We make laboratory instruments for pathology and sell them through dealers, who also service them. They ask for a motorized rotary microtome, which cuts thin sections from tissue embedded in paraffin.

1. Volume: 600 a year for about eight years. Works cost: at most €3,500, with its share of the tools.
2. It takes standard cassettes, 40 x 28 x 6 mm, with blocks up to 36 x 27 mm, and disposable blades of 80 x 8 x 0.25 mm.
3. Cutting stroke 64 mm against 100 N, by handwheel or motor. The motor reaches at least 350 mm/s.
4. Sections from 1 to 60 µm in steps of 0.5 µm. Total advance at least 25 mm. The block must not touch the blade on its way back.
5. The block tilts at least 7° each way about two axes and turns to any angle. The blade's clearance angle is adjustable from 6 to 14°.
6. Let go without power, the wheel stays where it is. For changing blade or block it can be locked, also in a power cut, against 250 N on its handle.
7. The motor can be started with both hands busy. The stop must work without software.
8. On the bench at most 450 mm wide, 520 deep and 300 high, handle out and waste catcher fitted, controls apart. At most 40 kg in all.
9. 230 V mains through a standard detachable lead; 150 W. Safety to IEC 61010-1.
10. It lives with paraffin crumbs, meltwater from cooled blocks and daily wiping. Dealers open it with hand tools, and must not have to set the blade's guide again afterwards.

Our own shop mills, turns, grinds and assembles. Regular suppliers cover sheet metal, welding, the common casting, forging and moulding methods, profiles, heat treatment, coatings, electronics and catalogue drives.

# The design

**1. What a cut and a careless hand ask**

A 64 mm stroke needs a 32 mm crank. At mid-stroke, 100 N asks 100 x 0.032 = 3.2 N m of the wheel, or 54 N at a handle 59 mm out. The blade stands 77.5 mm in front of the slide's rails, so the cut also tips the slide with 7.8 N m. The worst load is a hand: 250 N x 0.059 m = 14.75 N m on a locked wheel.

**2. A wheel that turns one way and a block that goes up and down**

- A ball screw would have to reverse at every stroke, which a hand on a wheel can't do smoothly.
- A connecting rod of three cranks, 96 mm, would put the shaft 63 mm above the bench with the head at its present height. The 148 mm wheel needs 74.
- A crank pin in a level slot of the slide needs no rod. The shaft stays at 152 mm.

An acetal block between pin and slot sees about 3 MPa on the pin at mid-stroke, at the motor's peak. Crossed rollers carry the slide without play. Their cage reaches 39 + 16 = 55 mm from the middle of a rail that is 60 mm long each way.

**3. Iron where the cut bends the machine**

Base and upright frame are cast iron. The same shape in aluminium would bend about 1.6 times as far, and 40 kg leaves room for iron. Sand casting suits the cost aim: patterns are cheap, and little more than the seats is milled. The base is solid between the blade's tongue and the frame, where the cut bends it.

**4. Motor, hand and balance on one shaft**

- A 24 V, 70 W motor gives 0.215 N m x 8 x 3 x 0.87 = 4.5 N m through a planetary gear and a toothed belt, against 3.2 needed.
- 3100 / 24 = 129 rpm moves the block at 430 mm/s at mid-stroke.
- A clutch parts the motor for work by hand.
- Slide, feed and head weigh about 3.5 kg and pull with 1.1 N m. A steel half ring of 3.1 kg in the wheel, with an empty pocket opposite, gives back about 1.0 N m; a lobe on the crank and the ribbon's spring help too.
- The shaft is 42CrMo4. 250 N on the drawn-out handle bends it with about 125 MPa, counting only the 13 mm below the keyway. It runs in two 6203 bearings, which a wave spring presses apart while they are bonded in.

**5. A lock that needs no mains**

The brake holds 0.4 x 24 = 9.6 N m, less than the hand's 14.75, and lets go in a power cut. So a 10 mm steel bolt slides into a notch in the wheel's rib. Its flanks are parallel, so torque can't push it out. At 70 mm from the shaft it takes 210 N; 10 mm further back, at its guide, that bends it with 22 MPa. There is one notch, with the head at the top, where blocks and blades are changed.

**6. Half a micrometre at a time**

A 200-step motor on a 1 mm thread would move 5 µm a step. A 5:1 gearbox and an M10 x 0.5 thread give 0.5 mm / 1000 = 0.5 µm. For the return stroke the controller draws the block back 40 µm, or 80 steps.

The block sits on a hardened 38 mm cylinder in a bronze liner 95 mm long. Two sprung wedges keep it from turning, and hold it the way the cut will push it. The drive is rated at 500 N and the thread locks itself. Steps are counted from an end switch; a position scale would cost more, but would notice a lost step.

**7. Aiming the block**

A 26 mm ball gives both tilts and the turn about one centre. Two screws tilt it against a 60 N spring bolt, and an eccentric clamps it. The screws stand 50° apart, so each also moves the other axis a little.

Turned and near full tilt, the clamp still lacks room: before release the ball's stem must become longer and the clamp's lever shorter, until every turn is free with both tilts at 7°. The blade then moves forward, which adds to the 7.8 N m on the slide, and the jaw asks more of the thumb. The model doesn't have these changes yet: it still has the shorter stem and the longer lever.

**8. Changing the angle without moving the edge**

The blade's segment lies in a round bed of 64 mm radius, centred on the edge, so the edge stays put from 5 to 15°. The carrier slides on a stainless dovetail. Carrier, angle, blade and head each have an eccentric lock with 0.5 mm of throw, which holds from a friction of 0.06 to 0.07, so users learn one movement. Whether waxed parts stay above that is to be tested; if not, the throw must shrink. A guard swings over the edge.

**9. Wax out, fingers out**

The head's slot must stay open for the whole stroke. A 62 mm polyester ribbon moves with the slide behind it, over a roller to a spring, and a felt wiper round the slot bears on it. Bellows would have to fold into the few millimetres behind the housing's front.

Housing and rear cover are flame-retardant ABS. Over eight years there are 4,800 sets, so even €150,000 of moulds would be €31 a machine.

**10. Stop loop and leads**

The stop button, the pedal's second stage and the wheel lock's switch lie in series. The loop feeds two relays and the clutch, and the brake can be released only while the loop is closed, so a stop needs no processor. Leads to the feed motor and end switches hang in loops that follow the slide. The button's lead stays with the housing and unplugs at the rear plate.

**How the pieces are made**

- Base, frame: sand cast with 2° of draft on the base, then milled.
- Slide, head and clamp parts: milled or turned from bar.
- Carrier base and segment: extruded profiles, then machined.
- Feed cylinder, eccentrics, blade seat, pressure plate: hardened and ground.
- Brackets, levers, rear plate: laser cut, bent where needed.
- Housing, rear cover, tray, keypad shell: injection moulded.
- Bought: rails, bearings, gear motor, belt, stepper, supply, switches, pedal, screws.

**Order of assembly and service**

1. Feet and frame on the base.
2. Cylinder, spindle and stepper into the slide; slide and rails into the frame; preload set.
3. Shaft unit, lock bracket, motor and belt; then the lock's guide.
4. Ribbon, supply, rear plate, board, leads.
5. Carrier plate and dovetail.
6. Housing, lock knob, rear cover, wheel, head.
7. Blade carrier, tray, keypad, pedal.

For service, tray, blade carrier, head, wheel, rear cover and knob come off first, and the leads of stop button and keypad are unplugged. The housing then lifts over the dovetail, which keeps its setting.

**Check against the brief**

| Need | Verdict |
|---|---|
| Stroke, force | met: 64 mm; 4.5 N m against 3.2, the rest for friction |
| Speed | met: 430 mm/s |
| Steps, advance | met: 0.5 µm, 28 mm; true section thickness to be tested |
| No touch on return | to be tested |
| Cassette, blade | met: seats for 40 x 28 x 6 and 80 x 8 x 0.25 mm; a 36 mm high block goes from 16 mm above the edge to 12 mm below |
| Tilt and turn | partly missed: ±8° about each axis with the block upright, but near full tilt the turned clamp can meet the tilt screws or the lock's lever, and with both tilts at their ends it grazes the blade's segment unless the carrier is drawn back; section 7 says what must change |
| Clearance angle | met: 5 to 15° |
| Wheel stays put | to be tested |
| Wheel lock | met, at the top of the stroke only |
| Hands-free start, stop without software | met: by the pedal's first stage, and by the stop loop |
| Size | met: 394 x 458 x 270 mm |
| Mass | met by estimate: 33 kg |
| Power | met at the motor's rated load: about 24 V x 5 A = 120 W, which leaves 30 W for the supply's loss; missed at its short peaks, which draw more: 24 V x (6 + 1.4) A = 178 W, also beyond the supply's 6.5 A, so the motor's 6 A limit must come down |
| IEC 61010-1 | to be tested; open: the motor turns the wheel too, and its handle stands out 17 mm even when pushed in; it must sink flush, and a switch must bar the start while it is drawn out |
| Wax and water | to be tested; ribbon and felt are the only seal at the head's slot; adapter, ball stud, tilt screws and the locks' levers are only blackened, will rust, and need nickel plating or stainless steel |
| Service | met: the blade's guide stays in place |
| Cost | not costed; sand castings, profiles, catalogue drives and the feed without a scale serve it; the priced parts list must be held against €3,500 before release |

design.py (build123d, millimetres) builds the pieces and their assembly, and ends with product, the parts list, where each made piece names the folder of its shop programs. Its other words: bodies: what moves as one, the first standing still; joins: how the copies of a body hold; joints: a tree, each at 0 in the pose drawn; stops: copies that meet at the end of a range; loops: pins that close a linkage; couples: gears, screws, belts and cables; followers: pushed along until they touch; springs: their two ends; cables: drawn only; order: each copy with the way it comes from, and how far; show: about six seconds of the product at work; slings: cloth or cord fast to two bodies; yearly: how many are made in a year; spec: the ratings, loads, sizes and flows of such a product; drives: what moves each axis; tools: tool points with their payload; unit: two parts of one bought reducer or screw. Part 1 of 5:

FILE: design.py
"""Motorized rotary microtome. x to the right, y away from the user, z up; x = 0 on the specimen axis, y = 0 at the nose."""
import functools
import math

from build123d import *


X, Y, Z = Vector(1, 0, 0), Vector(0, 1, 0), Vector(0, 0, 1)
ADD, CUT, KEEP = Mode.ADD, Mode.SUBTRACT, Mode.INTERSECT
LOW = (Align.CENTER, Align.CENTER, Align.MIN)


def sin(degrees):
    return math.sin(math.radians(degrees))


def cos(degrees):
    return math.cos(math.radians(degrees))


def tan(degrees):
    return math.tan(math.radians(degrees))


def polar(radius, angle):
    return radius * cos(angle), radius * sin(angle)


def corners(a, b):
    return [(-a, -b), (a, -b), (a, b), (-a, b)]


def seat(point, axis, x=None):
    """The place whose origin is point and whose z is axis."""
    return Plane(Vector(point), x_dir=x, z_dir=Vector(axis)).location


# ---------------------------------------------------------------- axes
SHAFT_Y, SHAFT_Z = 84, 152
CRANK_R, CRANK_POSE = 32, 20
PIN_Y, PIN_Z = SHAFT_Y - CRANK_R * sin(CRANK_POSE), SHAFT_Z + CRANK_R * cos(CRANK_POSE)
SLOT_DROP = 7                                     # crank slot below the feed axis
HEAD_Z = PIN_Z + SLOT_DROP
FEED_TRAVEL, FEED_PITCH = 28, 0.5
TILT, SWIVEL = 8, 5
EDGE_Y, EDGE_Z = -60, 157                         # the blade's edge, which is the axis of the clearance angle
MOTOR_Y, MOTOR_Z = SHAFT_Y + 117, SHAFT_Z - 88    # 146.4 centres for a 500 mm belt

# ---------------------------------------------------------------- housing, rear cover, tray
WALL, DRAFT, EDGE_R, BEND_R = 4, 0.6, 2, 4
CORNER_R, SHUT_OFF = WALL / 2, 4                  # where two walls meet; the lean of an edge along which the mould's halves shut
SKIRT_Z, ROOF_Z, SEAM_Y = 5, 268, 203
LEFT_X, RIGHT_X, NOSE_X = -177, 123, 77           # at the skirt
NOSE_TOP, NOSE_BROW, NOSE_BEVEL_Y = 266.5, 245, 25
SHOULDER_Y, SHOULDER_Z, SHOULDER_TOP_Y = 3, 190, 95
KNEE_Z, LEG_SLOPE, TOE_Y = 62, 42, -60
DOCK_Z, DOCK_RAMP_Y, DOCK_BACK_Y, DOCK_BROW = 64, 60, 158, 231
DOCK_RIM, DOCK_SINK = 11, 2
SLOT_W, SLOT_Z = 41, SHAFT_Z + SLOT_DROP
WHEEL_HOLE_D = 146.5
PORT_X, PORT_Z, PORT_W, PORT_H = -159, 194, 9, 22
ROOF_SCREWS = [(x, y) for y in (48, 76) for x in (-32, 32)]
ROOF_BOSS_D, CAP_HOLE_D, CAP_D = 16, 10, 14
FRONT_CAP_X, FRONT_CAP_Z = 99, 78
STOP_Y, STOP_Z, STOP_HOLE_D = 82, 36, 16
LEG_SCREWS, INSERT_D, INSERT_L = [(-130, -15), (98, -15)], 5, 8
COVER_STEP, COVER_BACK_Y, COVER_BACK_R, COVER_R, COVER_BLEND = 1.5, 264, 480, 5, 1.5
COVER_SCREWS = [(-80, 46), (54, 46), (-108, 214), (54, 214)]    # x, z
COVER_WINDOW = (-133, 71, 62, 80)                 # x, z, width, height
VENTS = [(x, z) for z in (68, 170) for x in range(-54, 37, 9)]
TRAY_FRONT_Y, TRAY_Z, TRAY_TOP, TRAY_R, TRAY_DRAFT = -194, 3, 56, 11, 1
TRAY_LEFT_X, TRAY_RIGHT_X, TRAY_GAP_X, TRAY_GAP_Y = -178, 121, 71.5, -147
TRAY_FEET = [(x, y) for x in (-158, 100) for y in (-174, -80)]

# ---------------------------------------------------------------- base and frame
FOOT_H, DECK_Z, PAD_Z, MOTOR_PAD_Z, TONGUE_Z, CAST_DRAFT = 6, 24, 38, 26, 57, 2
DECK, TONGUE = (-166, 113, 10, 234), (-70, 70, -146, 4)
LUGS = [(-165, -83, -26, 30), (83, 112, -26, 30), (-69, 69, -10, 24)]     # they close the housing's legs to fingers
PADS = {PAD_Z: (-62, 63, 13, 149), MOTOR_PAD_Z: (68, 111, 166, 231)}
NECK, NECK_Z = (-61, 62, -12, 30), PAD_Z - 2      # solid between the tongue and the frame, where the cut bends the base
DECK_POCKETS = [(-157, -65, 19, 108), (-136, -65, 116, 227), (66, 104, 19, 150), (-55, 80, 158, 227)]
TONGUE_POCKETS = [(-61, 61, -118, -5), (-42, 42, -137, -100)]
FRAME_POCKET, HAND_GRIP = (-53, 54, 46, 141), (-34, 34, -160, -125)
DECK_UNDER, FRAME_UNDER, TONGUE_UNDER, BOLT_SEAT_Z = 16, PAD_Z - 10, 47, PAD_Z - 8
FEET = [(-151, 219), (98, MOTOR_Y), (-56, -132), (56, -132)]
FRAME_BOLTS, FRAME_DOWELS = [(s * x, y) for x, y in ((48, 30), (30, 62), (30, 128)) for s in (-1, 1)], [(-30, 95), (30, 95)]
DOWEL_SLOT, FRAME_SLOT_DEPTH = (1, 0.02), 10      # of two dowels one sits in a hole, the other in a slot that is so much longer and wider
FRAME_TOP, RIB_TOP, FRAME_LEFT, CHEEK_X = 254, 245, -59, 60
RIB_Y, RAIL_SEAT_Y, FRAME_WALL_Y, BRIDGE_Y, FRAME_BACK_Y = 11, 23, 37, 88, 146
FRAME_ROOM, FRAME_WINDOW, WINDOW_BACK_Y = (-46, 47.5, PAD_Z + 14, 245), (37, PAD_Z - 15, 243.5), FRAME_WALL_Y + 2
RAIL_X, RAIL_PAIR_W, RAIL_W, RAIL_H, RAIL_L, RAIL_DROP = 35, 22, 10.2, 11, 120, 24    # crossed roller guide, size 4
RAIL_HOLES, RAIL_HOLE_IN, RAIL_GRIP = (-40, 0, 40), 4.5, 6.8
RAIL_Z = SLOT_Z - RAIL_DROP
RAIL_IN, RAIL_OUT = RAIL_X - RAIL_PAIR_W / 2, RAIL_X + RAIL_PAIR_W / 2
PRELOAD_Z = [RAIL_Z + k * 20 for k in range(-2, 3)]
ROLLER_Y, ROLLER_Z, ROLLER_D, ROLLER_L, AXLE_D, AXLE_L, AXLE_SCREW_X = 17, 234, 12, 92.2, 5, 110, 51
RIBBON_T, RIBBON_W, RIBBON_DROP, RIBBON_END_Y = 0.125, 62, 89, 102
RIBBON_Y, RIBBON_Z = ROLLER_Y - ROLLER_D / 2, ROLLER_Z + ROLLER_D / 2
RIBBON_SCREWS = [(-15, 26), (15, 26)]             # below them the ribbon is taped to the slide, so that no head meets the wiper
WIPER_T, WIPER_BAR, WIPER_X = 6.35, 9, SLOT_W / 2 + 0.5       # quarter-inch felt fills the room between the housing and the ribbon, all round the slot
WIPER_TOP = CRANK_R + RIBBON_SCREWS[0][1] + 4.5
LEDGE_W, LEDGE_T, LEDGE_SCREWS, LEDGE_EYE = 20, 3, [(-15, -4), (15, -4)], 6

# ---------------------------------------------------------------- crank drive, along the shaft at product x
FLANGE_D, FLANGE_T, FLANGE_PILOT_D, FLANGE_HUB_D = 118, 8, 92, 52
FLANGE_BOLTS = [polar(52.5, 45 + 90 * k) for k in range(4)]
READER_SCREWS = [(-14, 40), (14, 40)]
BEARING_X, BEARING_D, BEARING_BORE, BEARING_W = (46, 66), 40, 17, 12     # 6203
BEARING_SEAT, BEARING_JOURNAL = 40.02, 17.005                            # H7 and k5
WAVE_D, WAVE_BORE, WAVE_H = 39.8, 33, 2                                  # a wave spring presses the outer rings apart, and they are bonded so
ARM_X, ARM_T, ARM_HUB_D, ARM_EYE_D, CRANK_PIN_D, CRANK_PIN_L = 35.5, 9.5, 30, 21, 10, 16
LOBE_R, LOBE_FROM = 45, 9                                                # the arm's counterweight passes the flange's bore
STUB_D, SHAFT_END_X, KEY_X, KEY_L, KEY_W = 16, 115, 79, 32, 5            # key DIN 6885 A 5 x 5, through code wheel, pulley and handwheel
KEYWAY = [(-2.53, 0), (2.53, 0), (2.53, 10.3), (-2.53, 10.3)]            # the hub's keyway, 5 D10
BLOCK_X, BLOCK_L, BLOCK_H, BLOCK_T, BLOCK_LEAD = 27, 22, 18, 8, 0.8
CRANK_PIN_SEAT = BLOCK_X + CRANK_PIN_L - ARM_X
CODE_X, PULLEY_X, PULLEY_W, BELT_W = 78, 85, 12, 9
PULLEY_TEETH, PINION_TEETH, BELT_PITCH = 60, 20, 5                       # HTD 5M
PULLEY_R, PINION_R = (teeth * BELT_PITCH / 2 / math.pi - 0.57 for teeth in (PULLEY_TEETH, PINION_TEETH))
MOTOR_X, MOTOR_L, GEARBOX_L, BRAKE_L, CLUTCH_L, BRACKET_T = 74, 182, 50, 18, 19, 4
MOTOR_SCREWS = [polar(20, 45 + 90 * k) for k in range(4)]
BRACKET_W, BRACKET_FOLD = 62, [(40, 0), (0, 0), (0, 68)]
BRACKET_BOLTS = [(104, MOTOR_Y - 20), (104, MOTOR_Y + 20)]               # beyond the pulley's flange, so that the belt is tightened in place

# ---------------------------------------------------------------- handwheel
WHEEL_D, WHEEL_SUNK_D, WHEEL_HUB_X, WHEEL_BACK_X, WHEEL_RIM_X, WHEEL_FACE_X = 148, 144, 97, 104, 123.5, 160
WHEEL_SEAT_X, WHEEL_WELL_D, WHEEL_DISH_D, WHEEL_DISH = 116, 26, 46, 4
POCKET_R, POCKET_L, POCKET_CORNER, POCKET_RIB, HANDLE_BOSS_D = (25, 70.5), 53.5, 8.5, 4, 27
WEIGHT_L, WEIGHT_PLAY = 60, 0.15                                                             # the weight lies opposite the crank, and reaches to the pulley
WELL_LEAD, WELL_LEAD_ANGLE = 2, 20                                                           # lead-in for the cap's O-ring (ISO 3601-2), under the cap's rim
HANDLE_R, HANDLE_D, HANDLE_X, HANDLE_L, HANDLE_TRAVEL, HANDLE_PIN_L = 59, 22, 118, 59, 38, 50
HANDLE_SEAT, HANDLE_THREAD_L = 10, 16                                                        # the pin's whole shank stands in a reamed seat, drawn onto its floor
HANDLE_PIN_D, HANDLE_BORE, HANDLE_HEAD_D, HANDLE_RING_AT = 12, 12.1, 16, 6
DETENTS, DETENT_R, DETENT_DEPTH, RING_BORE, RING_WIRE = (HANDLE_RING_AT, HANDLE_RING_AT + HANDLE_TRAVEL), 1, 0.2, 11.6, 1
CAP_GROOVE, CAP_GROOVE_D = (-6.3, -3.7), 22.7                                                # O-ring 22.5 x 2, squeezed 17%

# ---------------------------------------------------------------- wheel lock, behind the wheel; radii from the shaft, drawn free
LATCH_X, LATCH_TIP, LATCH_TRAVEL = 108.5, 73.5, 6                                            # the bolt lies level with the shaft
LATCH_D, LATCH_FIT, LATCH_L, LATCH_CONE, LATCH_CONE_ANGLE = 10, 0.06, 47, 4, 30              # the cone at its tail works the switch
LATCH_NOSE_T, LATCH_NOSE_L, LATCH_LEAD = 6, 6.5, 1
LATCH_NOTCH_W, LATCH_NOTCH_FLOOR, LATCH_NOTCH_X = 6.6, 66.5, 114.5                           # in the wheel's rib; it faces the bolt when the head is at the top
LATCH_GUIDE_R, LATCH_GUIDE_Y, LATCH_GUIDE_X = (80, 122), (-8, 17), 115.5
LATCH_BRACKET_T, LATCH_BRACKET_PLAY, LATCH_SPIGOT_D, LATCH_SPIGOT_L, LATCH_SCREW_PITCH = 4, 0.3, 10, 3, 27
LATCH_KNOB_AT, LATCH_KNOB_D, LATCH_KNOB_X, LATCH_KNOB_L, LATCH_HOLE_D = 108, 22, 123.5, 12, 16
LATCH_STEM_D, LATCH_STUD_D, LATCH_STUD_L, LATCH_SEAT, LATCH_SEAT_L = 7, 5, 7, 3.5, 9         # the knob's stem seats on a flat of the bolt
LATCH_DETENT_AT, LATCH_BALL_D, LATCH_GROOVE_R, LATCH_GROOVE_DEPTH = 90, 3.5, 2, 0.5
LATCH_SWITCH_AT, LATCH_SWITCH_THREAD_L, LATCH_SWITCH_L, LATCH_PLUNGER_D, LATCH_PLUNGER_DROP = 115, 10, 24, 4, 1.5

# ---------------------------------------------------------------- slide and feed; x right, y up, z toward the user from the nose
SLIDE_FRONT, SLIDE_BACK, SLIDE_X, SLIDE_Y = -RIBBON_Y, -128, 34.5, 26
SLIDE_TOP, SLIDE_BOTTOM = RAIL_L / 2 - RAIL_DROP, -RAIL_L / 2 - RAIL_DROP
CYLINDER_D, CYLINDER_FRONT, CYLINDER_BACK, CYLINDER_BORE, GROOVE_DEPTH, GROOVE_ANGLE = 38, 2, -104, 16, 4.5, 60
LINER_D, LINER_BACK, SLIDE_BORE = 42, -106, 39
# y, z: each wedge bears on one flank of the groove; the front one lifts the cylinder and the rear one presses it down, as the cut does
WEDGES, WEDGE_D, WEDGE_HOLLOW = [(0.3, -32), (-0.3, -70)], 8, 6.1
WEDGE_TIP, WEDGE_SHOULDER, WEDGE_SEAT, WEDGE_END, WEDGE_SCREW = 16.5, 19.5, 20.5, 28.5, 29.5      # from the cylinder's axis
PLUG_D, PLUG_PITCH, PLUG_HOLE_L = 10, 1, 8.1
FLAG_AT, FLAG_D, FLAG_L, FLAG_SUNK, OVERRUN = -80, 4, 22, 8, 1      # the flag's edge breaks a beam at each end of the travel, OVERRUN before its stop
FLAG_SEAT = FLAG_D + 0.1                          # room for hardening's distortion; the pin is bonded in
SENSORS, SENSOR_EAR = (FLAG_AT - FLAG_D / 2, FLAG_AT + FEED_TRAVEL + FLAG_D / 2), 11
NUT_D, NUT_T, NUT_NOSE, NUT_SLIT = 34, 10, 16, 0.8
NUT_SCREWS, NUT_ADJUSTER = [polar(13, -35), polar(13, -145)], (0, 12)
SPINDLE_D, SPINDLE_TIP, SPINDLE_END, SPINDLE_FLAT = 10, -58, -160, 8
COUPLING_SCREWS = [(4.5, 2.5), (-7, 2)]           # from the spindle's end, height of the flat
THRUST_T, THRUST_PLATE_T, POSTS, POST_L, STEPPER_PLATE_T = 4, 8, corners(28, 20.5), 40, 3
THRUST_BACK = SLIDE_BACK - THRUST_PLATE_T
STEPPER_AT, STEPPER_L, STEPPER_SCREWS = THRUST_BACK - POST_L - STEPPER_PLATE_T, 62, corners(15.5, 15.5)    # NEMA 17

# ---------------------------------------------------------------- eccentric locks
JOURNAL_D, PILOT_D, FIT, CAM_D, THROW, CAM_POSE = 8, 5.5, 0.03, 6.9, 0.5, 65      # locked 65 degrees short of dead centre; holds from a friction of 0.06
CAM_LIFT, CAM_BITE = THROW * cos(CAM_POSE), 0.04                         # bite: what journal and parts give when the lock is tight
CAM_REACH = CAM_D / 2 + CAM_LIFT - CAM_BITE                              # from the shaft's axis to what the cam bears on
EYE_W, EYE_ROOF, EYE_R = 8.6, 4.3, 2.2                                   # the window in the pressure plate's lug
CAM_SLOT, ADJUSTER_L = (10, 8.2), 6                                      # the windows of draw bolt and pressure pad, in which a set screw meets the cam
HUB_D, HUB_FLAT, LEVER_W, LEVER_T, KEEPER_D, KEEPER_OFF, NOTCH_W = 12, 2, 10, 4, 4, 5.3, 4.4

# ---------------------------------------------------------------- specimen head, in the feed's frame
ADAPTER_D, ADAPTER_FRONT, ADAPTER_MOUTH = 52, 29, 24
ADAPTER_BEVEL = (5, 2)                                                   # it clears the clamp's back when it is tilted
LOCK_AT, LOCK_LEAN, TILT_AT = 7.5, 33, 14
BALL_R, BALL_BACK, BALL_FRONT, NOSE_R, STEM_D, HEAD_KEEPER_X = 13, 1, 5.2, 3, 16, 21
ADAPTER_SCREWS, ADAPTER_SCREW_SEAT = [polar(16, a) for a in (55, 210, 275)], 24
TILT_SCREWS_AT, TILT_SCREW_ANGLES, BOLT_ANGLE, TILT_SCREW_L, KNURL_L = 23, (110, 160), -45, 20.5, 21
DOG_D, DOG_L, BOLT_THREAD_L = 3, 6.5, 8                                  # slim tips clear the ball's shoulder at full tilt
UNDERCUT_D, UNDERCUT_L = 3.8, 2                                          # a tilt screw runs 2.5 inward, until its head seats; both tilts at once take under 2
CLAMP_BACK, CLAMP_SEAT, CLAMP_FRONT, CLAMP_X, CLAMP_TOP, CLAMP_BOTTOM = 33, 49, 56, 23, 27, -25
CASSETTE_W, CASSETTE_H, CASSETTE_T = 28, 40, 6                           # tissue cassette
JAW_SCREWS, JAW_PINS, FLANK_PIN = [(-19, 14), (19, 14)], [(-19, 23), (19, 23)], (-22, 37.3)
JAW_W, JAW_ROD_AT, JAW_ROD_L, JAW_SPRING_SEAT, JAW_OPEN, JAW_TRAVEL = 39, 44, 35, -8, 34, 4
JAW_RESERVE, JAW_LIP, JAW_SLOPE, JAW_BOTTOM = 0.8, 1.2, 60, -25.5        # both jaws' lips wedge the cassette onto its seat, with travel in reserve
JAW_FLOOR, FIXED_LIP_W = -CASSETTE_H / 2 - JAW_RESERVE, 20
JAW_GUIDE_X, JAW_GUIDE_L, JAW_GUIDE_BORE = 12, 16, 3.1                   # a pin beside the rod keeps the open jaw square
STUD_FLANGE_AT, STUD_END, STUD_FLANGE_D = CLAMP_BACK - 1, CLAMP_BACK + 6, 22      # the stud's flange passes the adapter's mouth
STUD_SCREWS, STUD_SCREW_AT = [(-8, 0), (8, 0)], STUD_END + 4             # under the cassette, beside the rod: the clamp comes off whole
STUD_THREAD_L, STUD_BORE, STUD_BORE_AT = 6, 6.5, 26
PADDLE_PIVOT, PADDLE_STEM, PADDLE_W, PADDLE_TOP, PADDLE_HEEL, PADDLE_TOE = (22, 37.5), 8, 19, 56, 18, 47.3
PADDLE_T, HEEL_FLOOR, CHANNEL_FLOOR = 7, 36, 41
# The lever's heel stops on the edge of the channel's floor when the jaw is open
HEEL_STOP = PADDLE_PIVOT[0] - (PADDLE_PIVOT[0] - PADDLE_HEEL + (CHANNEL_FLOOR - PADDLE_PIVOT[1]) * sin(JAW_OPEN)) / cos(JAW_OPEN)

# ---------------------------------------------------------------- blade carrier; plate and dovetail in the product's frame, the carrier's own y and z from the blade's edge
PLATE_X, PLATE_FRONT_Y, PLATE_BACK_Y, PLATE_T = 75, -151, 4, 5
PLATE_Z = TONGUE_Z + PLATE_T
DOVETAIL_W, DOVETAIL_H, DOVETAIL_ANGLE, DOVETAIL_Y, DOVETAIL_R = 64, 8, 60, (-124, -19), 4
DOVETAIL_LEAD, DOVETAIL_PLAY = (0.8, 2.5), 0.3                           # the carrier bears on its sole and on the right flank
DOVETAIL_SCREWS, DOVETAIL_DOWELS = [(x, y) for x in (-17, 17) for y in (-98, -50)], [(0, -104), (0, -25)]
RECESS_X, RECESS_FRONT, RECESS_FLOOR, RECESS_R = 24, -72, 4, 6.5         # behind the carrier, room for the clamp's lever when it points down and is tilted
CARRIER_X, CARRIER_FRONT, CARRIER_BACK, CARRIER_TOP, BED_R = 65, -51, 22, -44, 64
CARRIER_FLOOR, CARRIER_BROW_R, CARRIER_END_R = PLATE_Z - EDGE_Z, 4, 3
BAY_FRONT, BAY_X, BAY_R = -11.5, (25, 50), 8.5                           # room for the turned clamp and its lever at the foot of the stroke
STOP_PIN, STOP_PIN_L = (54, -25), 24                                     # it meets the carrier beside the bay
BLADE_LEAN, PLATE_LEAN, CLEARANCE, BOLT_LEAN = 27.5, 50, 10, 25          # from upright
BLADE_L, BLADE_H, BLADE_T, BLADE_BEVEL = 80, 8, 0.25, 35                 # low profile disposable blade
SEAT_T, SEAT_FROM, SEAT_TO, SEAT_SCREWS = 3, 1.5, 32, [(x, -26) for x in (-28, 28)]
SEAT_BED, LEAD_IN = -BLADE_T / 2 + 0.15 - SEAT_T, 0.5                    # the ledge is lower than the blade is thick
SIDE_BLOCK_X, SIDE_BLOCK_W, SIDE_BLOCK_FROM, SIDE_BLOCK_T = 52.5, 23, -21.5, 4
BLOCK_SCREW, BLOCK_STRIP = (48.5, -13), -17.5
PRESSURE_X, PRESSURE_TO, PRESSURE_T, LUG_W = 37.5, 51, 5, 10
HEELS, HEEL_H, HEEL_SUNK = [(x, -47.5) for x in (-20, 20)], 1, 1.5       # two set screws locate the plate and set its grip
HEEL_SCREW_L, HEEL_THREAD_L, KEY_HOLE_D = 8, 7, 4.5                      # a key reaches them from the bay, and the pad's adjuster from above
LIFTER, LIFTER_D, LIFTER_FLOOR = (-11, -34), 5, -18                      # the spring that opens the plate
LIFTER_SPOT_D, LIFTER_SPOT = 8, -15                                      # the spot face on which its pocket starts
PLATE_LOCK = (-40, -16)                                                  # along and under the pressure plate
GUARD_PIVOT, GUARD_ARM, GUARD_BAR, GUARD_BEVEL = -27, 3, 4.5, 2          # raised, the bevel stays in front of the block's path
ANGLE_LOCK_R, CARRIER_LOCK, CARRIER_KEEPER_X, PLATE_KEEPER_X = 74, (-17, -78), 55, 59.5
TROUGH_R, TROUGHS = 5, [(-70, -46), (46, 49)]                            # the ends of their axes, in line with the plate's lock
TICKS_AT, TICK_STEP, TICK_L, TICK_W, TICK_DEPTH = -100, 2.5, 3.5, 1, 0.2
CHANNEL_R, CHANNEL_ARC, DRAW_D, DRAW_NUT = (50, 57), 12.5, 12, (18, 13, 5)
DRAW_TIP, DRAW_END = CHANNEL_R[1] - DRAW_NUT[2], ANGLE_LOCK_R + 10
PAD_X, PAD_D, PAD_DROP, PAD_TOP = -38, 20, 0.8, 28                       # the pad hooks under the dovetail's left flank
PAD_ADJUSTER = -5                                                        # off the pad's axis, so that its key passes beside the guard

# ---------------------------------------------------------------- keypad; x across, y up its face, z out of it
KEYPAD_W, KEYPAD_L, KEYPAD_WALL, KEYPAD_TILT, KEYPAD_H = 97, 220, 2.5, 14, 50
KEYPAD_AT, KEYPAD_TURN = (-289, -76), 11
KEYS = [(x, 29 + 23.5 * row) for row in range(3) for x in (-27.5, 0, 27.5)] + [(-27.5, 177), (27.5, 177)]
KEY_SIZE, DISPLAY, DISPLAY_AT, LAMPS = 16, (71, 22), 115, [(-6, 182), (-6, 171)]
BEZEL = (71.2, 24.2)                                                     # of an 80 x 36 module; the overlay covers its rim
OVERLAY, OVERLAY_AT, OVERLAY_T = (87, 179), 103, 0.25
KNOBS, KNOB_H, KNOB_HOLE_D = [(118, -29, 38), (53, -27, 28)], 15, 10     # y, z, diameter
KEY_BOARD, KEY_BOARD_AT, KEY_BOARD_Z, BOARD_T = (84, 176), 103, -14, 1.6
KEY_BOARD_SCREWS = [(-13.75, 40.75), (13.75, 40.75), (-30, 92), (30, 92), (-30, 160), (30, 160)]
KEYPAD_SCREWS = [(-30, -3.5, -23.5), (30, -3.5, -23.5), (-30, 202, -13), (30, 202, -13)]
KEYPAD_FEET = [(x, y) for x in (-35, 35) for y in (48, 150)]
BALLAST, BALLAST_AT, BALLAST_SCREWS = (80, 55, 10), 69, [(-20, 0), (20, 0)]      # the keypad stands under 11 N on its top keys

# ---------------------------------------------------------------- pedal
PEDAL_AT, PEDAL_TURN, PEDAL_HINGE, PEDAL_SOLE, PEDAL_FLOOR = (254, -29), -8, (94, 36), 3, 9
BOOT_AT, BOOT_D, PEDAL_LAND = 34, 28, (18, 1)      # a low land runs from the toe to the boot
PEDAL_ROWS = [(0, 31.5, 46), (50, 38.5, 54), (105, 41, 57), (165, 36.5, 54), (222, 27, 45)]      # y, half width, height of the hood

# ---------------------------------------------------------------- electrics
REAR_X, REAR_Y, REAR_T, REAR_TOP = (-162, 66), 237.5, 3, RIBBON_Z
REAR_FOLD = [(212, DECK_Z), (REAR_Y, DECK_Z), (REAR_Y, REAR_TOP), (216, REAR_TOP)]
REAR_SCREWS, REAR_WINDOW = [(-100, 220), (40, 220)], (0, 160, 60, 130)
INLET_AT, SOCKET_AT, EARTH_AT, SPRING_EYE_Y = (-133, 57), (-148, 95), (-120, 95), 222
BASE_EARTH, LUG_T, SPACER_L = (-125, 185), 0.8, 10
BOARD, BOARD_AT, BOARD_SCREWS = (96, 120), (-108, 172), corners(43, 55)
SUPPLY, SUPPLY_SCREWS = (-163, -66, 8, 167), [(-151, 27), (-76, 161)]      # case 159 x 97 x 30
VH, XH, PH = 3.96, 2.5, 2                         # pitches of the JST series; no two of the control board's plugs are alike
PLUGS = {"supply": (-26, -48, 2, VH), "motor": (-8, -48, 3, VH), "brake": (8, -49, 4, XH), "stop": (26, -49, 2, XH), "pedal": (-37, -18, 5, XH),
         "stepper": (35, 6, 6, XH), "sensors": (34, 22, 4, PH), "encoder": (33, 38, 5, PH), "keypad": (-35, 40, 6, PH)}      # x, y, poles, pitch
KEY_PLUGS = {"lead": (0, 148, 6, PH), "feed knob": (-30, 140, 4, XH), "speed knob": (-13.75, 64, 3, XH)}      # on the keypad's board; no two are alike
LOOP_X, LOOP_Z, CLIP_ARM, CLIP_T = {"stepper": -54, "sensors": -46}, 180, 8, 0.8
# The stop button's lead stays with the housing, and is unplugged at the rear plate's right edge once the rear cover is off
STOP_LEAD_Z, STOP_SOCKET_Z, STOP_SOCKET_L, STOP_SOCKET_EAR, STOP_PLUG_L = 88, 108, 18, 9.5, 11
STOP_SOCKET_SCREWS = [(REAR_X[1] - STOP_SOCKET_L / 2, STOP_SOCKET_Z + s * STOP_SOCKET_EAR) for s in (-1, 1)]
WALL_CLIPS = [(140, 46, 30), (188, 115, 60)]      # y, z, and how steeply the lead rises there, on the housing's right wall
# name: the point on the face under the lead, the face's normal, the way to the screw
CLIPS = {"sensors": ((LOOP_X["sensors"], REAR_Y - REAR_T, LOOP_Z), -Y, X), "stepper": ((LOOP_X["stepper"], REAR_Y - REAR_T, LOOP_Z), -Y, -X),
         "top left": ((-40, 229.5, REAR_TOP), Z, -Y), "top right": ((40, 229.5, REAR_TOP), Z, -Y), "cheek": ((CHEEK_X, 104, 222), X, -Z),
         "stop left": ((-42, REAR_Y - REAR_T, STOP_LEAD_Z), -Y, Z), "stop right": ((14, REAR_Y - REAR_T, STOP_LEAD_Z), -Y, -Z),
         "wheel lock": ((39, REAR_Y - REAR_T, SHAFT_Z), -Y, X)}
CLIP_SCREWS = {name: Vector(at) + way * CLIP_ARM for name, (at, _, way) in CLIPS.items()}


# ================================================================ features
def outline(points, plane=Plane.XY):
    """A sketch through (u, v) points; a third number rounds that corner."""
    with BuildSketch(plane) as sketch:
        Polygon(*[p[:2] for p in points], align=None)
        for u, v, radius in (p for p in points if len(p) == 3):
            fillet(sketch.vertices().sort_by_distance((u, v, 0))[0], radius)
    return sketch.sketch


def rectangle(u0, u1, v0, v1, radius=0):
    return [(*p, radius) if radius else p for p in ((u0, v0), (u1, v0), (u1, v1), (u0, v1))]


def prism(points, plane, length, mode=ADD):
    extrude(outline(points, plane), length, dir=plane.z_dir, mode=mode)


def block(x0, x1, y0, y1, z0, z1, mode=ADD, radius=0):
    prism(rectangle(x0, x1, y0, y1, radius), Plane.XY.offset(z0), z1 - z0, mode)


def drafted(u0, u1, v0, v1, radius, plane, length, draft, blend=0):
    """A rounded block on plane that narrows by draft; blend rounds its far edges."""
    step = abs(length) * tan(draft)
    with BuildPart() as body:
        loft([outline(rectangle(u0, u1, v0, v1, radius), plane),
              outline(rectangle(u0 + step, u1 - step, v0 + step, v1 - step, radius and radius - step), plane.offset(length))], ruled=True)
        if blend:
            fillet(body.faces().sort_by(Axis(plane.origin, plane.z_dir * length))[-1].edges(), blend)
    return body.part


def rods(points, way, d, length, mode=ADD):
    with Locations(*[seat(p, way) for p in points]):
        Cylinder(d / 2, length, align=LOW, mode=mode)


def holes(points, way, d, depth):
    rods(points, way, d, depth, CUT)


def cones(points, way, d, d_end, length, mode=ADD):
    with Locations(*[seat(p, way) for p in points]):
        Cone(d / 2, d_end / 2, length, align=LOW, mode=mode)


def dowel_slot(point, d, depth):
    """Upward from point and along x, for the second dowel of a pair."""
    with BuildSketch(Plane(point)) as slot:
        SlotOverall(*(d + more for more in DOWEL_SLOT))
    extrude(slot.sketch, depth, mode=CUT)


def countersinks(points, way, size):
    """Seats for ISO 10642 heads."""
    cones(points, way, 2.24 * size, size, 0.62 * size, CUT)


def at_z(points, z):
    return [(x, y, z) for x, y in points]


def turned(profile, mode=ADD):
    """A body about z from (radius, z) points."""
    revolve(outline(profile, Plane.XZ), Axis.Z, mode=mode)


def shifted(line, distance):
    """The polyline that lies distance to the left of line."""
    normals = [Vector(a[1] - b[1], b[0] - a[0]).normalized() for a, b in zip(line, line[1:])]
    mitres = [(a + b) / (1 + a.dot(b)) for a, b in zip(normals[:1] + normals, normals + normals[-1:])]
    return [(p[0] + m.X * distance, p[1] + m.Y * distance) for p, m in zip(line, mitres)]


def folded(line, t, radius):
    """The section of a bent sheet that lies t to the left of line (to the right, if t is negative)."""
    far = shifted(line, t)
    inward = [t * ((b[0] - a[0]) * (c[1] - b[1]) - (b[1] - a[1]) * (c[0] - b[0])) > 0 for a, b, c in zip(line, line[1:], line[2:])]
    near = [line[0], *[(*p, radius + abs(t) * i) for p, i in zip(line[1:], inward)], line[-1]]
    return near + [far[0], *[(*p, radius + abs(t) * (not i)) for p, i in zip(far[1:], inward)], far[-1]][::-1]


def lean(z):
    """How far the housing's walls have leant in at height z."""
    return (z - SKIRT_Z) * tan(DRAFT)


def leg_z(y):
    return KNEE_Z + y * tan(LEG_SLOPE)


# ================================================================ housing, rear cover, tray
def housing_bay(profile, x0, x1, wall):
    """One bay of the housing: its side profile between two leaning walls, less wall."""
    over = 10 if wall else 0
    line = shifted([(profile[0][0], SKIRT_Z - over), *profile, (SEAM_Y + over, profile[-1][1])], -wall)
    line[0] = (line[0][0] - (line[1][1] - line[0][1]) * tan(DRAFT), line[0][1])
    if wall == WALL:        # the hollow side of each bend and corner is rounded
        line[1:-1] = [(*b, BEND_R) if (b[0] - a[0]) * (c[1] - b[1]) < (b[1] - a[1]) * (c[0] - b[0]) else b for a, b, c in zip(line, line[1:], line[2:])]
    with BuildPart() as bay:
        prism([*line, (SEAM_Y + over, SKIRT_Z - over)], Plane.YZ.offset(x0 - 5), x1 - x0 + 10)
        prism([(x0 + wall + lean(-10), -10), (x1 - wall - lean(-10), -10), (x1 - wall - lean(280), 280), (x0 + wall + lean(280), 280)],
              Plane.XZ.offset(-250), 350, KEEP)
        if wall == WALL:
            fillet([e for e in bay.edges() if e.bounding_box().size.X < 10 and e.center().Z > 0 and e.center().Y < SEAM_Y + 5], CORNER_R)
    return bay.part


def doorway(top, wall=0):
    """The gap between the legs, through which the base's tongue and the carrier plate come out."""
    return [(s * (PLATE_X + 0.6 + (wall + lean(z) if wall else lean(KNEE_Z) - lean(z))), z) for s, z in ((-1, -10), (1, -10), (1, top), (-1, top))]


RAMP_TOP, RAMP_SINK = DOCK_Z + DOCK_BACK_Y - DOCK_RAMP_Y, DOCK_SINK / sin(45)
RAMP = [(DOCK_RAMP_Y + RAMP_SINK, DOCK_Z), (DOCK_BACK_Y, RAMP_TOP - RAMP_SINK), (DOCK_BACK_Y + 1, DOCK_BROW)]      # its foot, its head, and the top of the wall behind it


@functools.cache
def housing_body(wall=0):
    """The housing's outer body, or with wall the room inside it."""
    toe = (TOE_Y, leg_z(TOE_Y))
    dock = [toe, ((DOCK_Z - KNEE_Z) / tan(LEG_SLOPE), DOCK_Z), *RAMP, (SEAM_Y - 4, ROOF_Z - 1)]
    shoulder = [toe, (SHOULDER_Y, leg_z(SHOULDER_Y)), (SHOULDER_Y + lean(SHOULDER_Z - KNEE_Z), SHOULDER_Z), (SHOULDER_TOP_Y, ROOF_Z)]
    nose = [(lean(NOSE_BROW) - lean(KNEE_Z), NOSE_BROW), (NOSE_BEVEL_Y, NOSE_TOP)]
    with BuildPart() as body:
        add(housing_bay(dock, LEFT_X, 0, wall))
        add(housing_bay(shoulder, -NOSE_X, RIGHT_X, wall))
        prism(doorway(KNEE_Z + 10, wall), Plane.XZ.offset(-1 - wall), 80, CUT)
        add(housing_bay(nose, -NOSE_X, NOSE_X, wall))
        if not wall:
            with BuildPart(mode=ADD):
                prism([(DOCK_RAMP_Y - 1, DOCK_Z - 1), (DOCK_BACK_Y + 2, RAMP_TOP + 2), (DOCK_BACK_Y + 2, DOCK_Z - 1)], Plane.YZ.offset(LEFT_X), DOCK_RIM + 3)
                prism([(LEFT_X + lean(50), 50), (LEFT_X + DOCK_RIM + 2, 50), (LEFT_X + DOCK_RIM, 170), (LEFT_X + lean(170), 170)], Plane.XZ.offset(-200), 200, KEEP)
    return body.part


def creases(part, hollow=False, least=0):
    """The edges of part that stand out (or are hollow), and whose faces turn by more than least."""
    found, faces = [], [(face, face.edges()) for face in part.faces()]
    for edge in part.edges().filter_by(lambda e: e.length > 2):
        middle = edge.position_at(0.5)
        normals = [face.normal_at(middle) for face, edges in faces if any(edge.is_same(e) for e in edges)]
        if normals[0].get_angle(normals[-1]) > least and part.is_inside(middle + (normals[0] - normals[-1]).normalized() * 0.2) == hollow:
            found.append(edge)
    return ShapeList(found)


def outer_edges(part):
    """The housing's long convex edges; the knee, the edges beside the carrier plate and the one over the dock stay crisp."""
    def crisp(x, y, z):
        return z < SKIRT_Z + 4 or y > SEAM_Y - 5 or (z <= DOCK_Z and -160 < x < NOSE_X) or (-NOSE_X < x < -NOSE_X / 2 and y > SHOULDER_TOP_Y)
    return [edge for edge in creases(part) if edge.length > 12 and not crisp(*edge.center())]


@functools.cache
def housing_room():
    """The room in the housing, rounded along the legs' inner sides too."""
    with BuildPart() as room:
        add(housing_body(WALL))
        for x in (-PLATE_X - WALL, PLATE_X + WALL):
            fillet([e for e in creases(room.part, least=60) if all(abs(v.X - x) < 3 for v in e.vertices()) and e.center().Z > 0 and e.center().Y < SEAM_Y + 5], CORNER_R)
    return room.part


def slot_tool(w, h, plane, length):
    """An upright slot that widens outward from plane, as its slide forms it."""
    grow = 2 * length * tan(1)
    with BuildPart() as tool:
        for k in (0, 1):
            with BuildSketch(plane.offset(k * length)):
                SlotOverall(h + k * grow, w + k * grow, rotation=90)
        loft(ruled=True)
    return tool.part


def housing_openings(reach):
    """Specimen slot, keypad cable port and handwheel opening."""
    with BuildPart() as wheel:
        cones([(RIGHT_X - 2 * WALL, SHAFT_Y, SHAFT_Z)], X, WHEEL_HOLE_D, WHEEL_HOLE_D + 2 * reach * tan(1), reach)
    return [slot_tool(SLOT_W, SLOT_W + 2 * CRANK_R, Plane.XZ.shift_origin((0, 0, SLOT_Z)).offset(-2 * WALL), reach + 70),
            slot_tool(PORT_W, PORT_H, Plane.XZ.shift_origin((PORT_X, 0, PORT_Z)).offset(-DOCK_BACK_Y - 2 * WALL), reach + 228), wheel.part]


STOP = seat((RIGHT_X - lean(STOP_Z), STOP_Y, STOP_Z), (cos(DRAFT), 0, sin(DRAFT)), Y)
FRONT_CAP = seat((FRONT_CAP_X, SHOULDER_Y + lean(FRONT_CAP_Z - KNEE_Z + SKIRT_Z), FRONT_CAP_Z), (0, -cos(DRAFT), sin(DRAFT)))
LATCH_HOLE = seat((RIGHT_X - lean(SHAFT_Z), SHAFT_Y + LATCH_KNOB_AT - LATCH_TRAVEL / 2, SHAFT_Z), (cos(DRAFT), 0, sin(DRAFT)), Y)
HOUSING_HOLES = [(STOP, STOP_HOLE_D), (LATCH_HOLE, LATCH_HOLE_D), (FRONT_CAP, CAP_HOLE_D)]


@functools.cache
def housing_moulding():
    foot, head, brow = RAMP
    back = [(a + b) / 2 for a, b in zip(head, brow)]
    with BuildPart() as housing:
        add(housing_body())
        fillet(outer_edges(housing.part), EDGE_R)
        fillet([e for e in creases(housing.part, True, 60) if e.center().Z > KNEE_Z and e.length > 12], CORNER_R)
        prism([(foot[0] - 10, DOCK_Z), (*foot, BEND_R), (*head, BEND_R), tuple(back), (back[0] + 2, DOCK_Z - 2)],       # the blends at both ends of the dock's ramp
              Plane.YZ.offset(LEFT_X + DOCK_RIM - 2), -NOSE_X - LEFT_X - DOCK_RIM + 6)
        add(housing_room(), mode=CUT)
        prism(doorway(PLATE_Z + 0.5), Plane.XZ.offset(-8), 10, CUT)
        for opening in housing_openings(20):
            add(opening, mode=CUT)
        cones(at_z(ROOF_SCREWS, FRAME_TOP), Z, ROOF_BOSS_D - 0.6, ROOF_BOSS_D, NOSE_TOP - FRAME_TOP - 2)
        cones(at_z(ROOF_SCREWS, NOSE_TOP), -Z, CAP_HOLE_D, CAP_HOLE_D - 0.2, NOSE_TOP - FRAME_TOP - 3, CUT)
        holes(at_z(ROOF_SCREWS, FRAME_TOP), Z, 4.5, 4)
        with BuildPart():
            cones(at_z(LEG_SCREWS, DECK_Z), Z, 10, 11, 28)
            add(housing_body(WALL / 2), mode=KEEP)
        holes(at_z(LEG_SCREWS, DECK_Z), Z, INSERT_D, 18)
    return housing.part


def make_housing():
    with BuildPart() as housing:
        add(housing_moulding())
        for place, d in HOUSING_HOLES:
            with Locations(place):
                Cylinder(d / 2, 2 * WALL + 2, mode=CUT)
    return housing.part


COVER_FRONT_Y, COVER_LIP_Y, COVER_MIDDLE_X = SEAM_Y + 0.3, REAR_Y + 0.5, (LEFT_X + RIGHT_X) / 2
COVER_OUTSIDE = Plane.XZ.offset(-COVER_BACK_Y - 2)


def cover_foot(y):
    """The height of the rear cover's lower edge, which rises toward the back."""
    return SKIRT_Z + (y - COVER_FRONT_Y) * tan(SHUT_OFF)


@functools.cache
def cover_body(wall=0):
    """The rear cover's outer body, or with wall the room inside it, which is open to the front and below."""
    def section(y):
        step = (y - COVER_FRONT_Y) * tan(1)
        inset, top, bottom = wall + step - COVER_STEP, ROOF_Z + COVER_STEP - wall - step, -20 if wall else cover_foot(y)
        return outline([(LEFT_X + inset + lean(bottom), bottom), (RIGHT_X - inset - lean(bottom), bottom),
                        (RIGHT_X - inset - lean(top), top), (LEFT_X + inset + lean(top), top)], Plane.XZ.offset(-y))
    with BuildPart() as body:
        loft([section(COVER_FRONT_Y - (10 if wall else 0)), section(COVER_BACK_Y + 5)], ruled=True)
        rods([(COVER_MIDDLE_X, COVER_BACK_Y - COVER_BACK_R, -30)], Z, 2 * (COVER_BACK_R - wall), 320, KEEP)
        fillet([e for e in body.edges() if e.center().Z > 20 and e.center().Y > COVER_FRONT_Y + 1], COVER_BLEND if wall else COVER_R)
    return body.part


def cover_window(grow, start):
    """The recess round the inlet and the pedal's socket, from the back as far as start."""
    x, z, w, h = COVER_WINDOW
    return drafted(x - w / 2 - grow, x + w / 2 + grow, z - h / 2 - grow, z + h / 2 + grow, 5 + grow, COVER_OUTSIDE, COVER_BACK_Y + 2 - start, 2)


def make_rear_cover():
    floor = cover_foot(COVER_LIP_Y) + WALL
    with BuildPart() as cover:
        add(cover_body())
        with BuildPart(mode=CUT) as room:       # a floor and the recess's collar keep fingers out
            add(cover_body(WALL))
            prism([(COVER_LIP_Y, -30), (COVER_LIP_Y, floor), (COVER_BACK_Y, cover_foot(COVER_BACK_Y) + WALL), (COVER_BACK_Y, -30)], Plane.YZ.offset(LEFT_X), RIGHT_X - LEFT_X, CUT)
            add(cover_window(3, COVER_LIP_Y), mode=CUT)
            cones([(u, REAR_Y, v) for u, v in COVER_SCREWS], Y, 14.5, 15.7, 30, CUT)
            fillet([e for e in creases(room.part, least=60) if e.center().Y > COVER_LIP_Y + 1], COVER_BLEND)
        cones([(u, REAR_Y + 3, v) for u, v in COVER_SCREWS], Y, 9, 10.2, 30, CUT)
        holes([(u, REAR_Y, v) for u, v in COVER_SCREWS], Y, 4.5, 4)
        add(cover_window(0, REAR_Y), mode=CUT)
        for u, v in VENTS:
            add(drafted(u - 2, u + 2, v - 28, v + 28, 1.5, COVER_OUTSIDE, 14, 2), mode=CUT)
    return cover.part


@functools.cache
def tray_body(wall=0):
    """The tray's outer body, or with wall the room inside it."""
    over = 5 if wall else 0
    height, flare = TRAY_TOP + over - TRAY_Z - wall, over * tan(TRAY_DRAFT) - wall
    lift = (wall + 0.6) / cos(LEG_SLOPE)
    with BuildPart() as body:
        add(drafted(TRAY_LEFT_X - flare, TRAY_RIGHT_X + flare, TRAY_FRONT_Y - flare, 40, TRAY_R + flare, Plane.XY.offset(TRAY_TOP + over), -height, TRAY_DRAFT, 0 if wall else 5.5))
        prism([(-90, leg_z(-90) + lift), (60, leg_z(60) + lift), (60, -30)], Plane.YZ.offset(-200), 400, CUT)
        add(drafted(-TRAY_GAP_X - wall - 0.5, TRAY_GAP_X + wall + 0.5, TRAY_GAP_Y - wall - 0.5, 60, 1.5 + wall / 2, Plane.XY, 70, 0.7), mode=CUT)
        if wall:
            fillet([e for e in creases(body.part, least=30) if e.center().Z < TRAY_TOP], CORNER_R)
    return body.part


def make_tray():
    with BuildPart() as tray:
        add(tray_body())
        add(tray_body(WALL), mode=CUT)
    return tray.part


# ================================================================ base and frame
UNDERSIDE = Plane.XY.offset(FOOT_H)


def base_hollows():
    """The pockets in the underside, and the hand grip in the tongue's front."""
    with BuildPart() as hollows:
        for plans, top in ((DECK_POCKETS, DECK_UNDER), ([FRAME_POCKET], FRAME_UNDER), (TONGUE_POCKETS, TONGUE_UNDER)):
            for plan in plans:
                add(drafted(*plan, 7, UNDERSIDE, top - FOOT_H, CAST_DRAFT, 3))
        add(drafted(*HAND_GRIP, 6, UNDERSIDE, 14, CAST_DRAFT, 4))
    return hollows.part


def base_body(stock=0):
    with BuildPart() as base:
        for plan in (DECK, *LUGS):
            add(drafted(*plan, 8, UNDERSIDE, DECK_Z - FOOT_H, CAST_DRAFT))
        for top, plan in PADS.items():
            add(drafted(*plan, 6, Plane.XY.offset(DECK_Z - 1), top - DECK_Z + 1 + stock, CAST_DRAFT))
        add(drafted(*NECK, 6, Plane.XY.offset(DECK_Z - 1), NECK_Z - DECK_Z + 1, CAST_DRAFT))
        add(drafted(*TONGUE, 6, UNDERSIDE, TONGUE_Z - FOOT_H + stock, CAST_DRAFT))
    return base.part

def make_base():
    with BuildPart() as base:
        add(base_body())
        add(base_hollows(), mode=CUT)
        holes(at_z(FRAME_BOLTS, PAD_Z), -Z, 9, 20)
        holes(at_z(FRAME_BOLTS, BOLT_SEAT_Z), -Z, 16, BOLT_SEAT_Z - FOOT_H)
        holes(at_z(FRAME_DOWELS, PAD_Z), -Z, 6, 20)
        holes(at_z(BRACKET_BOLTS, MOTOR_PAD_Z), -Z, 6, 15)
        holes(at_z(DOVETAIL_SCREWS + DOVETAIL_DOWELS + [STOP_PIN], TONGUE_Z), -Z, 5, 20)
        holes(at_z(SUPPLY_SCREWS + [BASE_EARTH], DECK_Z), -Z, 4, 18)
        holes(at_z(LEG_SCREWS + REAR_SCREWS, DECK_Z), -Z, 4.5, 18)
        holes(at_z(FEET, FOOT_H), Z, 5, 12)
    return base.part


def frame_flank():
    """What the frame's cheeks keep, seen from the side."""
    return [(0, 0), (FRAME_BACK_Y, 0), (FRAME_BACK_Y, 200, 20), (BRIDGE_Y + 12, 232), (BRIDGE_Y, 243), (BRIDGE_Y, 270), (RAIL_SEAT_Y, 270), (RAIL_SEAT_Y, RIB_TOP), (0, RIB_TOP)]


def frame_room():
    x0, x1, z0, z1 = FRAME_ROOM
    depth = FRAME_BACK_Y + 4 - FRAME_WALL_Y
    step = depth * tan(1.2)
    return drafted(x0 - step, x1 + step, z0 - step, z1 + step, 6 + step, Plane.XZ.offset(-FRAME_BACK_Y - 4), depth, 1.2, 4)


def make_frame():
    half, sill, lintel = FRAME_WINDOW
    back_left = FRAME_LEFT + (FRAME_BACK_Y - RIB_Y) * tan(1.2)
    with BuildPart() as frame:
        prism([(FRAME_LEFT, RIB_Y), (CHEEK_X, RIB_Y), (CHEEK_X, FRAME_BACK_Y), (back_left, FRAME_BACK_Y)], Plane.XY.offset(PAD_Z), FRAME_TOP - PAD_Z)
        prism(frame_flank(), Plane.YZ.offset(-70), 140, KEEP)
        add(frame_room(), mode=CUT)
        block(-RAIL_OUT - 0.5, RAIL_OUT, RIB_Y, RAIL_SEAT_Y, PAD_Z, FRAME_TOP, CUT)
        prism(rectangle(-half, half, sill, lintel, 6.5), Plane.XZ.offset(-WINDOW_BACK_Y), 30, CUT)
        holes([(s * (RAIL_OUT - RAIL_HOLE_IN), RAIL_SEAT_Y, RAIL_Z + z) for s in (-1, 1) for z in RAIL_HOLES], Y, 4, 10.5)
        holes([(FRAME_LEFT, RAIL_SEAT_Y - RAIL_H / 2, z) for z in PRELOAD_Z], X, 4, 13)
        holes([(FRAME_LEFT, ROLLER_Y, ROLLER_Z)], X, AXLE_D + 0.2, -FRAME_LEFT)
        holes([(0, ROLLER_Y, ROLLER_Z)], X, AXLE_D, CHEEK_X)
        holes([(AXLE_SCREW_X, ROLLER_Y, ROLLER_Z)], Z, 4, RIB_TOP - ROLLER_Z)
        holes([(CHEEK_X, SHAFT_Y, SHAFT_Z)], -X, FLANGE_PILOT_D, 14)
        holes([(CHEEK_X, SHAFT_Y + y, SHAFT_Z + z) for y, z in FLANGE_BOLTS], -X, 6, 14)
        holes([CLIP_SCREWS["cheek"]], -X, 3, 7)
        holes(at_z(ROOF_SCREWS, FRAME_TOP), -Z, 4, 12)
        holes(at_z(FRAME_BOLTS, PAD_Z), Z, 8, 16)
        holes([(*FRAME_DOWELS[0], PAD_Z)], Z, 6, 16)
        dowel_slot((*FRAME_DOWELS[1], PAD_Z), 6, FRAME_SLOT_DEPTH)
    return frame.part


def tube(d, bore, length, edge=0.0):
    with BuildPart() as part:
        Cylinder(d / 2, length, align=LOW)
        if edge:
            chamfer(part.edges().filter_by(GeomType.CIRCLE), edge)
        if bore:
            holes([(0, 0, 0)], Z, bore, length)
    return part.part


def make_ribbon_roller():
    return tube(ROLLER_D, AXLE_D + 0.2, ROLLER_L, 0.5)


RIBBON_FOLD = [(-RIBBON_DROP, SLIDE_FRONT), (RIBBON_Z - HEAD_Z, SLIDE_FRONT), (RIBBON_Z - HEAD_Z, -RIBBON_END_Y)]


def make_ribbon():
    """In the feed's frame: up the slide's face, over the roller and back to the ledge."""
    with BuildPart() as ribbon:
        prism(folded(RIBBON_FOLD, RIBBON_T, ROLLER_D / 2), Plane.YZ.offset(-RIBBON_W / 2), RIBBON_W)
        holes([(0, 0, SLIDE_FRONT)], Z, CYLINDER_D + 0.4, 1)      # it clears the cylinder by 0.2 all round
        holes(at_z(RIBBON_SCREWS, SLIDE_FRONT), Z, 3.4, 1)
        holes([(x, RIBBON_Z - HEAD_Z, -RIBBON_END_Y - y) for x, y in LEDGE_SCREWS], Y, 3.2, 1)
    return ribbon.part


def wiper_outline(grow):
    """The wiper's opening, or with grow its outside; y = 0 at the slot's middle. It is round below, like the slot, and clears the ribbon's screws above."""
    half, foot, top = WIPER_X + grow, -CRANK_R - WIPER_X - grow, WIPER_TOP + grow
    return [(-half, foot, SLOT_W / 2 + grow), (half, foot, SLOT_W / 2 + grow), (half, top, 3 + grow), (-half, top, 3 + grow)]


def make_wiper():
    with BuildPart() as wiper:
        prism(wiper_outline(WIPER_BAR), Plane.XY, WIPER_T)
        prism(wiper_outline(0), Plane.XY, WIPER_T, CUT)
    return wiper.part


def make_ribbon_ledge():
    with BuildPart() as ledge:
        prism([(-RIBBON_W / 2, -9, 2), (RIBBON_W / 2, -9, 2), (RIBBON_W / 2, 1, 2), (3, LEDGE_W / 2, 2), (-3, LEDGE_W / 2, 2), (-RIBBON_W / 2, 1, 2)], Plane.XY, LEDGE_T)
        holes(at_z(LEDGE_SCREWS, 0), Z, 3, LEDGE_T)
        holes([(0, LEDGE_EYE, 0)], Z, 3.5, LEDGE_T)
    return ledge.part


# ================================================================ crank drive
def make_bearing_flange():
    a, b, floor = BEARING_X[0], BEARING_X[1] + BEARING_W, BEARING_X[1] - WAVE_H
    hub, rim, pilot, bore = FLANGE_HUB_D / 2, FLANGE_D / 2, FLANGE_PILOT_D / 2 - 0.02, BEARING_SEAT / 2
    with BuildPart() as flange:
        turned([(bore + 0.5, a), (hub - 0.5, a), (hub, a + 0.5), (hub, CHEEK_X - 4), (pilot - 0.8, CHEEK_X - 4), (pilot, CHEEK_X - 3.2), (pilot, CHEEK_X),
                (rim, CHEEK_X), (rim, CHEEK_X + FLANGE_T - 0.5), (rim - 0.5, CHEEK_X + FLANGE_T), (hub, CHEEK_X + FLANGE_T), (hub, b - 0.5), (hub - 0.5, b),
                (bore + 0.5, b), (bore, b - 0.5), (bore, floor), (17.5, floor), (17.5, a + BEARING_W), (bore, a + BEARING_W), (bore, a + 0.5)])
        holes(at_z(FLANGE_BOLTS, CHEEK_X), Z, 6.6, FLANGE_T)
        holes(at_z(READER_SCREWS, CHEEK_X - 4), Z, 3, FLANGE_T + 4)
    return flange.part


def make_crankshaft():
    journal, stub, shoulder = BEARING_JOURNAL / 2, STUB_D / 2, BEARING_X[1] + BEARING_W - 0.5
    with BuildPart() as shaft:
        turned([(0, ARM_X), (stub - 0.5, ARM_X), (stub + 0.015, ARM_X + 0.8), (stub + 0.015, ARM_X + ARM_T), (11.5, ARM_X + ARM_T), (11.5, BEARING_X[0]),
                (journal, BEARING_X[0]), (journal, shoulder - 0.8), (stub - 0.01, shoulder), (stub - 0.01, SHAFT_END_X - 0.8), (stub - 0.8, SHAFT_END_X), (0, SHAFT_END_X)])
        holes([(0, 0, SHAFT_END_X)], -Z, 6, 19)
        holes([(-10, 0, ARM_X + ARM_T / 2)], X, 4, 20)
        with BuildSketch(Plane((0, stub - 3, KEY_X + KEY_L / 2), x_dir=Z, z_dir=Y)):
            SlotOverall(KEY_L, KEY_W)
        extrude(amount=4, mode=CUT)
    return shaft.part


def make_bearing_sleeve():
    return tube(23, BEARING_BORE + 0.1, BEARING_X[1] - BEARING_X[0] - BEARING_W, 0.3)


def make_crank_arm():
    hub, eye, tip = ARM_HUB_D / 2, ARM_EYE_D / 2, math.sqrt(LOBE_R ** 2 - LOBE_FROM ** 2)
    x, y = polar(eye, math.degrees(math.acos(eye / math.hypot(hub, CRANK_R - 6)) - math.atan2(CRANK_R - 6, hub)))
    with BuildPart() as arm:
        with BuildSketch() as plan:
            with BuildLine():
                Polyline((-x, CRANK_R + y), (-hub, 6), (-hub, -LOBE_FROM), (-tip, -LOBE_FROM))
                ThreePointArc((-tip, -LOBE_FROM), (0, -LOBE_R), (tip, -LOBE_FROM))
                Polyline((tip, -LOBE_FROM), (hub, -LOBE_FROM), (hub, 6), (x, CRANK_R + y))
                ThreePointArc((x, CRANK_R + y), (0, CRANK_R + eye), (-x, CRANK_R + y))
            make_face()
            for corner_x, radius in ((hub, 6.5), (tip, 2)):
                fillet([plan.vertices().sort_by_distance((s * corner_x, -LOBE_FROM, 0))[0] for s in (-1, 1)], radius)
        extrude(amount=ARM_T)
        holes([(0, 0, 0)], Z, STUB_D, ARM_T)
        holes([(0, CRANK_R, 0)], Z, CRANK_PIN_D, CRANK_PIN_SEAT)
        holes([(0, CRANK_R, 0)], Z, 6, ARM_T)
        holes([(-hub, 0, ARM_T / 2)], X, 4, 2 * hub)
    return arm.part
